Plumbers and heating fitters need one pair of adjustable slip-joint pliers that grips and turns pipes, unions and nuts, from small fittings up to 51 mm. They work with wet or oily hands, often behind a basin or close to a wall, and carry the tool in a pouch all day. They reset the opening many times an hour, without tools or loose parts. A setting that lets go under load costs skinned knuckles. The pliers are not for electrical work.

We expect to sell 30,000 a year. We are a general hand-tool maker with machining, plastics, press work, heat treatment, forging, welding, plating and assembly in-house or at nearby suppliers. Springs, fasteners and other standard hardware come from stockists.

| Need | Target or limit |
|---|---|
| Largest work, jaws parallel | 51 mm |
| Step between settings | 7.5 mm at most |
| Setting stays locked | at every handle angle up to 40° beyond jaws parallel |
| Force at jaw tips from a 350 N squeeze, centred 50 mm from the nearer handle end | 750 N or more at every setting |
| Proof moment on the handles, work at the jaw tips | 85 N·m, no permanent set |
| Finger room between handles, jaws parallel | 10 mm or more at every setting |
| Soft covering on each handle | 110 mm long or more |
| Length, shut at the smallest setting | 280 mm at most |
| Thickness over everything at the joint | 20 mm at most |
| Mass | 0.45 kg at most |
| Works cost | €7 at most |

## Design

**What the hand puts into the joint**

The proof moment sets the sizes. I place the hand 160 mm from the pivot and the jaw tips about 50 mm from it. Then 85 N·m is 530 N on each handle, and the tips press with 530 × 160 / 50 = 1,700 N. The pivot carries at most the sum, about 2.2 kN. At the widest setting the hand sits nearer the pivot on one handle, and the sum rises to about 2.3 kN.

**How the pivot moves and locks**

| Joint | For | Against |
|---|---|---|
| Slot with round seats, flatted bolt | One contour in one half does the adjusting and the locking | Load falls on small lands |
| Tongues and grooves | Load spread over long arcs | Matching arcs to cut in both halves, 60,000 laps a year |
| Spring-loaded button | Quick, positive reset | Pin, spring, button and a cross bore |

The €7 limit settles it: the seated slot needs no extra piece and no matching profile.

**Seven seats, square to the jaws**

The slot runs within about 4° of square to the jaw faces, so nearly all its travel becomes opening. In the first seat the parallel jaws stand 11.3 mm apart. Reaching 51 mm takes another 40 mm, and steps of 7.5 mm or less then need six moves. That gives seven seats at 6.7 mm pitch, 40.2 mm of travel and 51.4 mm of opening.

The seats are 8.4 mm in diameter. Cusps of 2.5 mm radius leave necks 6.6 mm wide. The bolt's shoulder is 8.2 mm round and 6.35 mm across its flats, so it clears a neck by 0.25 mm when lined up and is 1.6 mm too wide when turned.

The bolt is keyed to the pivot half, so the handles turn it. Its flats line up with the slot 59° past parallel. The cusp centres face each other 11.6 mm apart, so the flats can pass only within about 12° of that line (11.6 cos 12° − 5 = 6.35). The setting therefore holds to about 47°, or 45° once the bolt's 2° of play in its keyed hole is taken off. Walls on the pivot half meet the shank and stop the opening at 60°, just past alignment.

**Two halves in one thickness**

| Crossing | Result |
|---|---|
| Two full 9 mm halves, one on the other | 9 + 9 + 3 for the head + 5 for nut and tail = 26 mm, over the limit; jaws out of line |
| One half passing through the other | Bolt in double shear, but a deep pocket to machine and thread together |
| Each half recessed to 4.5 mm | 17.1 mm over everything; both jaws in one plane |

I take the recessed halves. The cost is a bolt in single shear: its flatted section is 46 mm², so 2.3 kN gives 50 MPa.

The slotted lap is 22.5 mm wide before draft. Across a seat its section modulus is 4.5 × (22.5³ − 8.4³) / (6 × 22.5) = 360 mm³. At 85 N·m that is 236 MPa, or about 260 MPa once draft and rounded edges are taken off. The offset laps also bend sideways. I estimate local peaks near 1,100 MPa, against a yield of about 1,350 MPa for the hardened steel; this is still to be tested. Stock 12 mm thick throughout would ease the peaks, but adds a third to the steel and breaks the mass limit.

**Jaws, handles and finger room**

Each jaw has 14 crosswise teeth at 2.5 mm pitch, with 90° vees and 0.5 mm root radii. The nose is angled to the handles so that it reaches behind fittings.

The handle ends lie about 208 mm from the bolt, which keeps the tool within 280 mm. The grips come closest in the widest seat, where 12 mm remains between them with the jaws parallel. Nearer the joint, a straight shank on the pivot half would then leave only 3.8 mm beside the top of the other grip. The shank therefore bows outward by 7.5 mm, which makes 3.8 + 7.5 = 11.3 mm across and 11 mm at the nearest point. The milled wall that ends the closing stops about 5 mm higher for it, as its foot would also stand too near the grip.

The bowed shank is 12.4 mm wide at its curve. The hand's 530 N acts 116 mm from there, so the moment is 61 N·m and the stress 61,000 × 6 / (9 × 12.4²) = 265 MPa. The tight curve, draft and rounded edges raise it to about 400 MPa. The test of the local peaks has to take in the place where the bow meets the lap.

The slotted half's handle ends in a stop, for the reason given below, so each half has its own grip shape.

**Pieces, materials and processes**

| Piece | Material | Process | What it asks of the shape |
|---|---|---|---|
| Slotted half | 42CrMo4 | Drop forge and coin, mill the slot, broach the teeth, harden to about 47 HRC, grind the sides and lap | 6° draft, rounded edges, 0.4 mm stock on ground faces, a shallow band at each step where the wheel runs out |
| Pivot half | 42CrMo4 | Forge and coin, mill the lap and walls, broach the keyed hole and teeth, harden, grind the sides | Straight walls with a 1 mm foot radius; through hole |
| Pivot bolt | 23MnB4 | Cold head, roll the thread, induction harden the shoulder, zinc plate | Thread begins clear of the shoulder; soft tip |
| Grips, 2 shapes | Soft TPE | Mould over the primed handle | Even wall, also round the end stop; a collar for the mould to close on |
| Nut | Zinc-plated steel | Bought: 1/4-28 UNF hex jam nut, ASME B18.2.2 | Thread must pass the keyed hole |

Sawing the halves from plate avoids dies, but leaves the steps, tapers and rounded handles to machine on 60,000 halves a year. Forging suits the cost limit better. The pivot half's walls are milled because they are the stops. The slotted half's steps touch nothing in use, so they stay as forged.

Dipped grips would be cheap. Moulding fixes the wall, and with it the finger room, and forms the lip and closed end in one shot. That the plain surface holds in wet or oily hands isn't shown: an oil-resistant grade, and ribs if it slips, have to be settled before release.

**Free to turn, unable to unscrew**

The bolt's shoulder is 7.9 mm long, shorter than the 9 mm of the two laps, so the nut sets the side play and not the shoulder. I set 0.16 mm in total. The slotted lap is ground parallel to its back after hardening, so the play stays the same in every seat. Bolt, nut and pivot half turn together, so use does not work the nut loose. A punch then spreads the bolt's end into the nut's countersink. That is why only the shoulder and the head's bearing face are hardened.

**Order of assembly**

1. Mould a grip on each finished half.
2. Lay the recessed faces together, teeth facing teeth.
3. Push the bolt from behind through a seat and into the keyed hole.
4. Run the nut on to set the play, then stake the bolt.
5. Oil the joint and try all seven seats.

**Check against the brief**

The trial of the end stop on hands holds up the release, as do the test of the local peaks, the move of the pivot half's handle, the choice of the grips' grade and surface, the costing and the buyer's answer on the proof moment.

| Target | Verdict |
|---|---|
| 51 mm, jaws parallel | Met: 51.4 mm |
| Step 7.5 mm at most | Met: 6.7 mm |
| Locked to 40° | Met: about 45° with play |
| 750 N at the tips | Met: about 1,100 N in the first seat, 850 N in the last (350 × 125 / 51.6) |
| 85 N·m, no set | Missed at contacts: the corners of the bolt's flats, the cusps and the tooth crests bed in slightly. The main sections should stay elastic; to be tested. Does the buyer accept this bedding if every seat still locks after the proof load? |
| Finger room 10 mm | Met: in the widest seat 12 mm between the grips, and 11 mm between the top of the slotted half's grip and the other half's bowed shank |
| Covering 110 mm | Met: 126 mm |
| Length 280 mm | Met: under 260 mm |
| Joint 20 mm | Met: 17.1 mm |
| Mass 0.45 kg | Met: 0.40 kg nominal, about 10 g of it for the bow and the end stop |
| Cost €7 | Not shown: dies, pieces and operations have to be costed before release. Served by the seated slot, forged halves and a standard nut; the end stop adds a second grip shape |

Weak spots I accept, except the nips between the grips:

- The last seat closes only to about 49 mm. A 48 mm pipe goes in the sixth seat, with the jaws about 5° open.
- There is no detent. A bolt left in a neck must be nudged on, and a push at the grips cocks the slide, so one hand belongs near the joint.
- With no work in the jaws, plain grip ends would meet in seats 2 to 4 and could nip the palm. The slotted half's handle is therefore forged with a stop at its very end, 8 mm high, that meets the other grip first in seats 2 to 5. In the first seat the tips still meet, with about 14 − 8 = 6 mm left at the stop. Skin can still be caught under the stop itself, and whether the 8 mm it keeps spares the palm has to be tried on large and small hands. Beside the top of the pivot half's grip, 83 mm from the bolt, the grips still close to under 8 mm in seats 4 to 7. Seat 6 is the worst: the lap's wall ends the closing there about 9.5° past parallel, which leaves 16 − 83 × sin 9.5° = about 2 mm. A finger does not fit in that, so the top of the pivot half's handle has to move outward before release; the same trial has to show how far.
- The bolt's core and tip stay soft, about 20 HRC, for staking. A buyer who wants a bolt hardened throughout will not get it.
- The halves are oiled steel and will rust if neglected. The grips do not insulate.
- The moulding pressure can bend the handle, so its support in the mould must be proved at the mould's trial.

design.py (build123d, millimetres) builds the pieces and their assembly, and ends with product, the parts list, where each made piece names the folder of its shop programs. Its other words: bodies: what moves as one, the first standing still; joins: how the copies of a body hold; joints: a tree, each at 0 in the pose drawn; after: joints that move first; holds_by: the pair that keeps a setting, or hand, or load; stops: copies that meet at the end of a range; order: each copy with the way it comes from, and how far; show: about six seconds of the product at work; stands: false if it is held, hung or bolted down; set: formed after fitting; yearly: how many are made in a year; spec: the ratings, loads, sizes and flows of such a product; turn: leaves its place by turning.

FILE: design.py
"""Multi-position slip-joint pliers, 254 mm.

Both halves are drawn flat in XY about the bolt in the first seat, jaws toward +Y, the nut's side toward +Z.
"""

from math import radians, tan

from build123d import *


# Forgings
THICK = 9  # jaws and shanks; the laps are half of it
DRAFT, EDGE_R = 6, 2
STOCK = 0.4  # left by coining on the faces that are ground
JAW_STOCK = 1.5  # forged over the teeth

# Slot and joint
SLOT_ANGLE, SHANK_W = -44.5, 22.5
SLOT = Rot(Z=SLOT_ANGLE)
SEATS = 7
SEAT_PITCH, SEAT_D, CUSP_R = 6.7, 8.4, 2.5
TRAVEL = (SEATS - 1) * SEAT_PITCH
RELEASE = 50  # the handles open this much further to line the flats up with the slot
KEY = SLOT * Rot(Z=RELEASE)
KEY_D, KEY_FLATS = 8.4, 6.55  # double-D hole
PLAY = 0.08  # on each side of the slotted lap, set by the nut before staking
SHUT, OPEN = -23.2, 51.2  # the tips meet; the walls of the pivot half's lap meet the shank
SHUT_WIDEST = -12.5  # just short of the last seat's stop, with the jaws 49 apart

# Jaws: a frame stands on the first tooth's tip, X along the tips, Y into the metal
UPPER_JAW_ANGLE, LOWER_JAW_ANGLE = 49.5, 40.5
UPPER_JAW, UPPER_TEETH = Pos(-1.1, 22.4) * Rot(Z=UPPER_JAW_ANGLE), 14
LOWER_JAW, LOWER_TEETH = Pos(10.4, 14.3) * Rot(Z=LOWER_JAW_ANGLE) * Rot(X=180), 14
TOOTH_PITCH, ROOT_R, FLANK_ANGLE = 2.5, 0.5, 45
THROAT_D, THROAT_DEPTH = 5, 0.4
THROAT = Rot(Z=-FLANK_ANGLE) * Pos(-THROAT_DEPTH, -THROAT_D / 2)
BLEND = (-4.5, 0.6, 5)  # x, y and radius of the hollow in which the lower jaw leaves its lap

# Handles: a frame stands on the grip's collar, the handle toward -Y, its outer side toward +X
SLOTTED_COLLAR = Pos(35.3, -76.2) * Rot(Z=8.6)
PIVOT_COLLAR = Pos(-27.6, -77.8) * Rot(Z=-18.2) * Rot(Y=180)
HANDLE_T, HANDLE_R = 8.6, 2.5  # as forged under the grip
HANDLE_ROOT, HANDLE_W = 6, 12.8
KNEE, KNEE_W, KNEE_R, KNEE_ANGLE = 82, 10, 150, 9.5
TAIL, TAIL_W, TAIL_R = 39.5, 8.8, 7
POINT, POINT_R = 5.5, 3
PLAIN_END = [(-TAIL_W / 2, 0, TAIL_R), (0, -POINT, POINT_R), (TAIL_W / 2, 0, TAIL_R)]
STOP = 8  # the slotted half's handle ends in a stop, which keeps the grips this far apart at that end only
STOP_END = [(-TAIL_W / 2, 7, 4), (-TAIL_W / 2 - STOP, 5, 3), (-TAIL_W / 2 - STOP, -3.7, 3), (TAIL_W / 2, -3.7, 5)]
RUN_OUT = 0.5  # the ground sides end this far above the collar
GRIP_WALL, LIP_R = 1.3, 0.6
GRIP_T, GRIP_R = 11.6, 3.8

# Ends of the laps: a frame has X along the foot of a step or wall, and the lap toward +Y
STEP_SLOPE, STEP_R = 30, 3  # the slotted half's steps are forged; its lap is ground after coining
UPPER_STEP, HANDLE_STEP = Rot(Z=190.5) * Pos(0, -15.8), SLOTTED_COLLAR * Pos(0, 3.2)
RELIEFS = [(UPPER_STEP, 4.6, 0.3), (HANDLE_STEP, 2.7, 0.2)]  # width and depth of the band at each step's foot
RELIEF_R = 1
LAP_INSET = 2  # from a step's foot to where the lap's rounded edges run out
WALL_R = 1  # the pivot half's walls are milled; they are the stops
JAW_WALL = KEY * Rot(X=180) * Pos(0, -11.8)  # ends the opening in the first seats
OPEN_WALL = KEY * Rot(Y=180) * Pos(0, -11.5)  # ends it in the others
SHUT_WALL = Pos(-10, -40) * Rot(Z=94) * Rot(X=180)  # ends the closing in the wide seats, short of the other grip

# Pivot bolt and nut: 1/4-28 UNF, a hex jam nut to ASME B18.2.2
THREAD_D, THREAD_PITCH, THREAD_Z = 6.35, 0.907, 8.7  # the thread begins so far from the head
NUT_AF, NUT_SINK, NUT_TURN = 11.1, 0.4, 28
NUT_H = 3.97
NUT_Z = THICK + 2 * PLAY  # from under the head
SHOULDER_D, SHOULDER_L, SHOULDER_CONE, FLATS = 8.2, 7.9, 0.5, 6.35
HEAD_D, HEAD_H, HEAD_RIM, RIM_R, NECK_R = 15, 3, 1.6, 0.4, 0.2
STAKE_H, STAKE_FLARE, DIMPLE_D, DIMPLE_DEPTH = 1, 0.3, 3.4, 2
BOLT_L = NUT_Z + NUT_H + STAKE_H


def placed(frame, corners):
    """Corners (x, y, radius) of a frame, in the piece's coordinates."""
    return [(*tuple((frame * Pos(x, y)).position)[:2], r) for x, y, r in corners]


def handle_corners(root_r=30, end=PLAIN_END):
    """Down the inner side, round the point and up the outer side."""
    knee = Pos(0, -KNEE) * Rot(Z=-KNEE_ANGLE / 2)
    tail = Pos(0, -KNEE) * Rot(Z=-KNEE_ANGLE) * Pos(0, -TAIL)
    return [
        (-HANDLE_W / 2, HANDLE_ROOT, root_r),
        *placed(knee, [(-KNEE_W / 2, 0, KNEE_R)]),
        *placed(tail, end),
        *placed(knee, [(KNEE_W / 2, 0, KNEE_R)]),
        (HANDLE_W / 2, HANDLE_ROOT, root_r),
    ]


# Outlines of the forgings at the parting, anticlockwise: (x, y, radius)
HANDLE_OUTLINE = handle_corners(HANDLE_R + 1)
STOP_OUTLINE = handle_corners(HANDLE_R + 1, STOP_END)
SLOTTED_OUTLINE = [
    *placed(UPPER_JAW, [(33.2, -JAW_STOCK, 2.8), (33.2, 3.6, 2.8)]),
    (2.3, 43.6, 75), (-16.3, 26.3, 28), (-19.8, 9.5, 20),
    *placed(SLOT, [(-8, -SHANK_W / 2, 20), (39, -SHANK_W / 2, 26)]),
    *placed(SLOTTED_COLLAR, handle_corners(end=STOP_END)),
    *placed(SLOT, [(42.4, SHANK_W / 2, 9), (-14.7, SHANK_W / 2, 2)]),
]
PIVOT_OUTLINE = [
    (4.2, 11, 3), (-2, 11, 14), (-9.4, 7.2, 5),
    (-16.4, -17, 30), (-33, -42, 25),  # the shank bows outward, clear of the other grip's top
    *placed(PIVOT_COLLAR, handle_corners()[::-1]),
    (-20, -40.9, 10), (-7.7, -36.4, 6),  # the bow's inner side, up to the end of the milled wall
    (8.4, -12, 120), (33.8, 18.5, 25),
    *placed(LOWER_JAW, [(33, 3.1, 3), (33, -JAW_STOCK, 2.6)]),
]


def outline(corners):
    with BuildSketch() as sketch:
        with BuildLine():
            FilletPolyline([c[:2] for c in corners], radius=[c[2] for c in corners], close=True)
        make_face()
    return sketch.face()


def drafted(face, thick, radius):
    """A flat body with draft to both sides of the parting, and rounded edges."""
    with BuildPart() as body:
        extrude(face, thick / 2, dir=(0, 0, 1))
        draft(body.faces().filter_by(Plane.XY, reverse=True), Plane.XY, DRAFT)
        fillet(body.faces().sort_by(Axis.Z)[-1].edges(), radius)
        mirror(about=Plane.XY)
    return body.part


def forged(corners, collar):
    """A half with stock on both sides; the stock runs out where the grip begins."""
    face = outline(corners)
    with BuildPart() as body:
        add(drafted(face, THICK + 2 * STOCK, EDGE_R))
        for side in (1, -1):
            split(bisect_by=Plane(collar * Plane((0, RUN_OUT, side * THICK / 2), z_dir=(0, 1, -side)).location))
        add(drafted(face, HANDLE_T, HANDLE_R))
    return body.part


def recess(step, slope, radius, floor=0, length=120):
    """The room over a lap, from a step onward."""
    lean = tan(radians(slope))
    section = [(-THICK * lean, THICK, 0), (-floor * lean, floor, radius), (length, floor, RELIEF_R), (length + THICK * lean, THICK, 0)]
    with BuildPart() as room:
        extrude(Plane.YZ * outline(section), 80, both=True)
    return step * room.part


def slotted_room(floor, inset=0):
    with BuildPart() as room:
        for step, mode in ((UPPER_STEP, Mode.ADD), (HANDLE_STEP, Mode.INTERSECT)):
            add(recess(step * Pos(0, inset), STEP_SLOPE, STEP_R, floor), mode=mode)
    return room.part


def pivot_room(slope, radius, stock=0):
    with BuildPart() as room:
        for wall, mode in ((OPEN_WALL, Mode.ADD), (SHUT_WALL, Mode.ADD), (JAW_WALL, Mode.INTERSECT)):
            add(recess(wall * Pos(0, stock), slope, radius, stock), mode=mode)
    return room.part


def tooth_gaps(teeth, root):
    """The vees of a jaw, in its frame; `root` is the corner before the first tooth."""
    half, clear = TOOTH_PITCH / 2, 2 * JAW_STOCK
    vees = [root, *[(k * half, half * (k % 2), ROOT_R * (k % 2)) for k in range(2 * teeth)]]
    return outline([*vees, (vees[-1][0] + half + clear, -clear, 0), (root[0] - root[1] - clear, -clear, 0)])


def upper_gaps():
    with BuildSketch() as gaps:
        with Locations(THROAT):
            SlotCenterPoint((THROAT_D, 0), (0, 0), THROAT_D)
        add(tooth_gaps(UPPER_TEETH, (-1, -1, 0)))
    return UPPER_JAW * gaps.face()


def lower_gaps():
    return LOWER_JAW * tooth_gaps(LOWER_TEETH, BLEND)


def slot():
    with BuildSketch() as seats:
        with Locations([(k * SEAT_PITCH, 0) for k in range(SEATS)]):
            Circle(SEAT_D / 2)
        fillet(seats.vertices().filter_by(lambda v: abs(v.Y) > 1), CUSP_R)
    return SLOT * seats.face()


def double_d(diameter, flats):
    with BuildSketch() as sketch:
        Circle(diameter / 2)
        Rectangle(2 * diameter, flats, mode=Mode.INTERSECT)
    return KEY * sketch.face()


def slotted_forging():
    lap = Pos(0, 0, -THICK / 4) * drafted(outline(SLOTTED_OUTLINE), THICK / 2 + 2 * STOCK, EDGE_R)
    with BuildPart() as half:
        add(forged(SLOTTED_OUTLINE, SLOTTED_COLLAR))
        add(slotted_room(STOCK), mode=Mode.SUBTRACT)
        add(slotted_room(-THICK / 4, LAP_INSET) - lap, mode=Mode.SUBTRACT)  # the lap's rounded edges
        for step, width, depth in RELIEFS:
            add(recess(step, STEP_SLOPE, STEP_R, -depth, width), mode=Mode.SUBTRACT)
    return half.part


def make_slotted_half():
    with BuildPart() as half:
        add(slotted_forging())
        Box(600, 600, THICK, mode=Mode.INTERSECT)  # ground sides
        add(slotted_room(0), mode=Mode.SUBTRACT)  # ground lap
        extrude(upper_gaps(), THICK, both=True, mode=Mode.SUBTRACT)
        extrude(slot(), THICK, both=True, mode=Mode.SUBTRACT)
    return half.part


def make_pivot_half():
    with BuildPart() as half:
        add(forged(PIVOT_OUTLINE, PIVOT_COLLAR))
        Box(600, 600, THICK, mode=Mode.INTERSECT)  # ground sides
        add(pivot_room(0, WALL_R), mode=Mode.SUBTRACT)
        extrude(lower_gaps(), THICK, both=True, mode=Mode.SUBTRACT)
        extrude(double_d(KEY_D, KEY_FLATS), THICK, both=True, mode=Mode.SUBTRACT)
    return half.part


def grip_outside(corners):
    skin = offset(outline(corners), GRIP_WALL).face()
    with BuildPart() as body:
        add(drafted(skin, GRIP_T, GRIP_R))
        split(bisect_by=Plane.XZ)
        split(bisect_by=Plane.XY)
        fillet(body.faces().sort_by(Axis.Y)[-1].edges().sort_by(Axis.Z)[1:], LIP_R)
        mirror(about=Plane.XY)
    return body.part


def make_grip(corners=HANDLE_OUTLINE):
    with BuildPart() as grip:
        add(grip_outside(corners))
        add(forged(corners, Location()), mode=Mode.SUBTRACT)
    return grip.part


def make_stop_grip():
    return make_grip(STOP_OUTLINE)


def bolt_section(end):
    """Half a section of the bolt: head and shoulder, then the points `end` from the shoulder's cone to the axis."""
    rim, shoulder = HEAD_D / 2, SHOULDER_D / 2
    with BuildSketch() as section:
        with BuildLine():
            TangentArc((0, -HEAD_H), (rim, -HEAD_RIM), tangent=(1, 0))
            Polyline((rim, -HEAD_RIM), (rim, 0), (shoulder, 0), (shoulder, SHOULDER_L), *end, (0, -HEAD_H))
        make_face()
        fillet(section.vertices().group_by(Axis.X)[-1], RIM_R)
        fillet(section.vertices().sort_by_distance((shoulder, 0))[0], NECK_R)
    return section.face()


def bolt(end):
    with BuildPart() as body:
        revolve(Plane.XZ * bolt_section([(THREAD_D / 2, SHOULDER_L + SHOULDER_CONE), *end]), Axis.Z)
        with BuildSketch(Plane.YZ):
            with GridLocations(FLATS + HEAD_D, 0, 2, 1):
                RectangleRounded(HEAD_D, SHOULDER_L + SHOULDER_CONE + NECK_R, NECK_R, align=(Align.CENTER, Align.MIN))
        extrude(amount=HEAD_D, both=True, mode=Mode.SUBTRACT)
    return body.part


def make_pivot_bolt():
    """As staked: the punch has swollen the thread inside the nut, which locks it both ways, and spread the end into its countersink."""
    r, top = THREAD_D / 2, NUT_Z + NUT_H
    return bolt([
        (r, top - NUT_SINK), (r + STAKE_FLARE, top - NUT_SINK + STAKE_FLARE), (r + STAKE_FLARE, top),
        (r - STAKE_FLARE, BOLT_L), (DIMPLE_D / 2, BOLT_L), (0, BOLT_L - DIMPLE_DEPTH),
    ])


def make_nut():
    r, flat = THREAD_D / 2, NUT_AF / 2
    with BuildPart() as nut:
        with BuildSketch():
            RegularPolygon(flat, 6, major_radius=False)
        extrude(amount=NUT_H / 2)
        with BuildSketch(Plane.XZ):
            face = flat - 0.1
            Polygon((r, NUT_H / 2), (r, NUT_SINK), (r + NUT_SINK, 0), (face, 0), (face + NUT_H / 2 / tan(radians(30)), NUT_H / 2), align=None)
        revolve(axis=Axis.Z, mode=Mode.INTERSECT)
        mirror(about=Plane.XY.offset(NUT_H / 2))
    return nut.part


PIVOT_HEIGHT = 201.8
BACK = Pos(0, 0, PIVOT_HEIGHT) * Rot(X=90)
FRONT = BACK * Pos(0, 0, PLAY)
UNDER_HEAD = BACK * Pos(0, 0, -THICK / 2 - PLAY)
PROOF, SQUEEZE, HAND = 530, 350, Pos(0, -78)  # newtons, 160 mm from the bolt


def squeeze(copy, collar, newtons):
    """A force square to a handle, toward the other one."""
    return {"on": copy, "newtons": newtons, "way": list(-Plane(collar).x_dir), "at": list((collar * HAND).position)}


if __name__ == "__main__":
    assembly = Compound(children=[
        BACK * make_slotted_half(),  # Slotted half-1
        FRONT * make_pivot_half(),  # Pivot half-1
        BACK * SLOTTED_COLLAR * make_stop_grip(),  # Stop grip-1
        FRONT * PIVOT_COLLAR * make_grip(),  # Grip-1
        UNDER_HEAD * KEY * make_pivot_bolt(),  # Pivot bolt-1
        UNDER_HEAD * Pos(0, 0, NUT_Z) * Rot(Z=NUT_TURN) * make_nut(),  # Nut-1
    ])

product = {
    "name": "Multi-position slip-joint pliers, 254 mm",
    "yearly": 30000,
    "pieces": {
        "Slotted half": {"folder": "slotted_half", "material": "alloy steel 42CrMo4", "finish": "dark grey steel"},
        "Pivot half": {"folder": "pivot_half", "material": "alloy steel 42CrMo4", "finish": "bright steel"},
        "Stop grip": {"folder": "stop_grip", "material": "TPE", "finish": "#e8140c plastic"},
        "Grip": {"folder": "grip", "material": "TPE", "finish": "#e8140c plastic"},
        "Pivot bolt": {"folder": "pivot_bolt", "material": "bolt steel 23MnB4", "finish": "zinc steel", "set": True,
                       "threads": [{"male": True, "d": THREAD_D, "pitch": THREAD_PITCH, "from": [0, 0, THREAD_Z], "to": [0, 0, BOLT_L]}]},
        "Nut": {"bought": "hex jam nut 1/4-28 UNF, ASME B18.2.2", "material": "steel", "finish": "zinc steel", "grams": 2.3,
                "threads": [{"male": False, "d": THREAD_D, "pitch": THREAD_PITCH, "from": [0, 0, NUT_SINK], "to": [0, 0, NUT_H - NUT_SINK]}]},
    },
    "bodies": {"slotted": ["Slotted half-1", "Stop grip-1"], "lever": ["Pivot half-1", "Grip-1", "Pivot bolt-1", "Nut-1"]},
    "joins": [["Stop grip-1", "Slotted half-1", "overmould"], ["Grip-1", "Pivot half-1", "overmould"], ["Pivot bolt-1", "Nut-1", "stake"]],
    # Only the slide waits for the release angle; the bolt turns freely in every seat
    # The closing end is the first seat's; in the others the handle's stop or the lap's wall ends it sooner, in the last just past SHUT_WIDEST
    "joints": [{"name": "pivot", "type": "turn-slide", "on": "slotted", "moves": "lever", "at": [0, 0, PIVOT_HEIGHT],
                "axis": list(Plane(BACK * SLOT).x_dir), "about": [0, 1, 0],
                "range": {"slide": [0, TRAVEL], "turn": [SHUT, OPEN]}, "after": {"pivot.turn": RELEASE}, "holds_by": "hand"}],
    "stops": [
        {"joint": "pivot.turn", "at": SHUT, "between": ["Pivot half-1", "Slotted half-1"]},
        {"joint": "pivot.turn", "at": OPEN, "between": ["Pivot half-1", "Slotted half-1"]},
        {"joint": "pivot.slide", "at": 0, "between": ["Pivot bolt-1", "Slotted half-1"]},
        {"joint": "pivot.slide", "at": TRAVEL, "between": ["Pivot bolt-1", "Slotted half-1"]},
    ],
    "order": [
        {"put": ["Slotted half-1"]},
        {"put": ["Stop grip-1"], "from": [0, 0, -1], "travel": 130},
        {"group": "lever", "steps": [{"put": ["Pivot half-1"]}, {"put": ["Grip-1"], "from": [0, 0, -1], "travel": 130}]},
        {"put": ["@lever"], "from": [0, -1, 0], "travel": 20},
        {"put": ["Pivot bolt-1"], "from": [0, 1, 0], "travel": 25},
        # The nut is screwed on to set the play; then the bolt is staked and the steel is oiled
        {"put": ["Nut-1"], "from": [0, -1, 0], "travel": 12},
    ],
    "show": [
        {"move": {"pivot.turn": SHUT}, "seconds": 1},
        {"move": {"pivot.turn": RELEASE}, "seconds": 1.5},
        {"move": {"pivot.slide": TRAVEL}, "seconds": 1.5},
        {"move": {"pivot.turn": SHUT_WIDEST}, "seconds": 1.5},
    ],
    "stands": False,
    "spec": {
        "size": [None, None, 254], "grams": 400,
        "loads": [  # the proof load of 85 N m is on the bare handles, a firm squeeze on the grips
            squeeze("Slotted half-1", BACK * SLOTTED_COLLAR, PROOF), squeeze("Pivot half-1", FRONT * PIVOT_COLLAR, PROOF),
            squeeze("Stop grip-1", BACK * SLOTTED_COLLAR, SQUEEZE), squeeze("Grip-1", FRONT * PIVOT_COLLAR, SQUEEZE),
        ],
    },
}
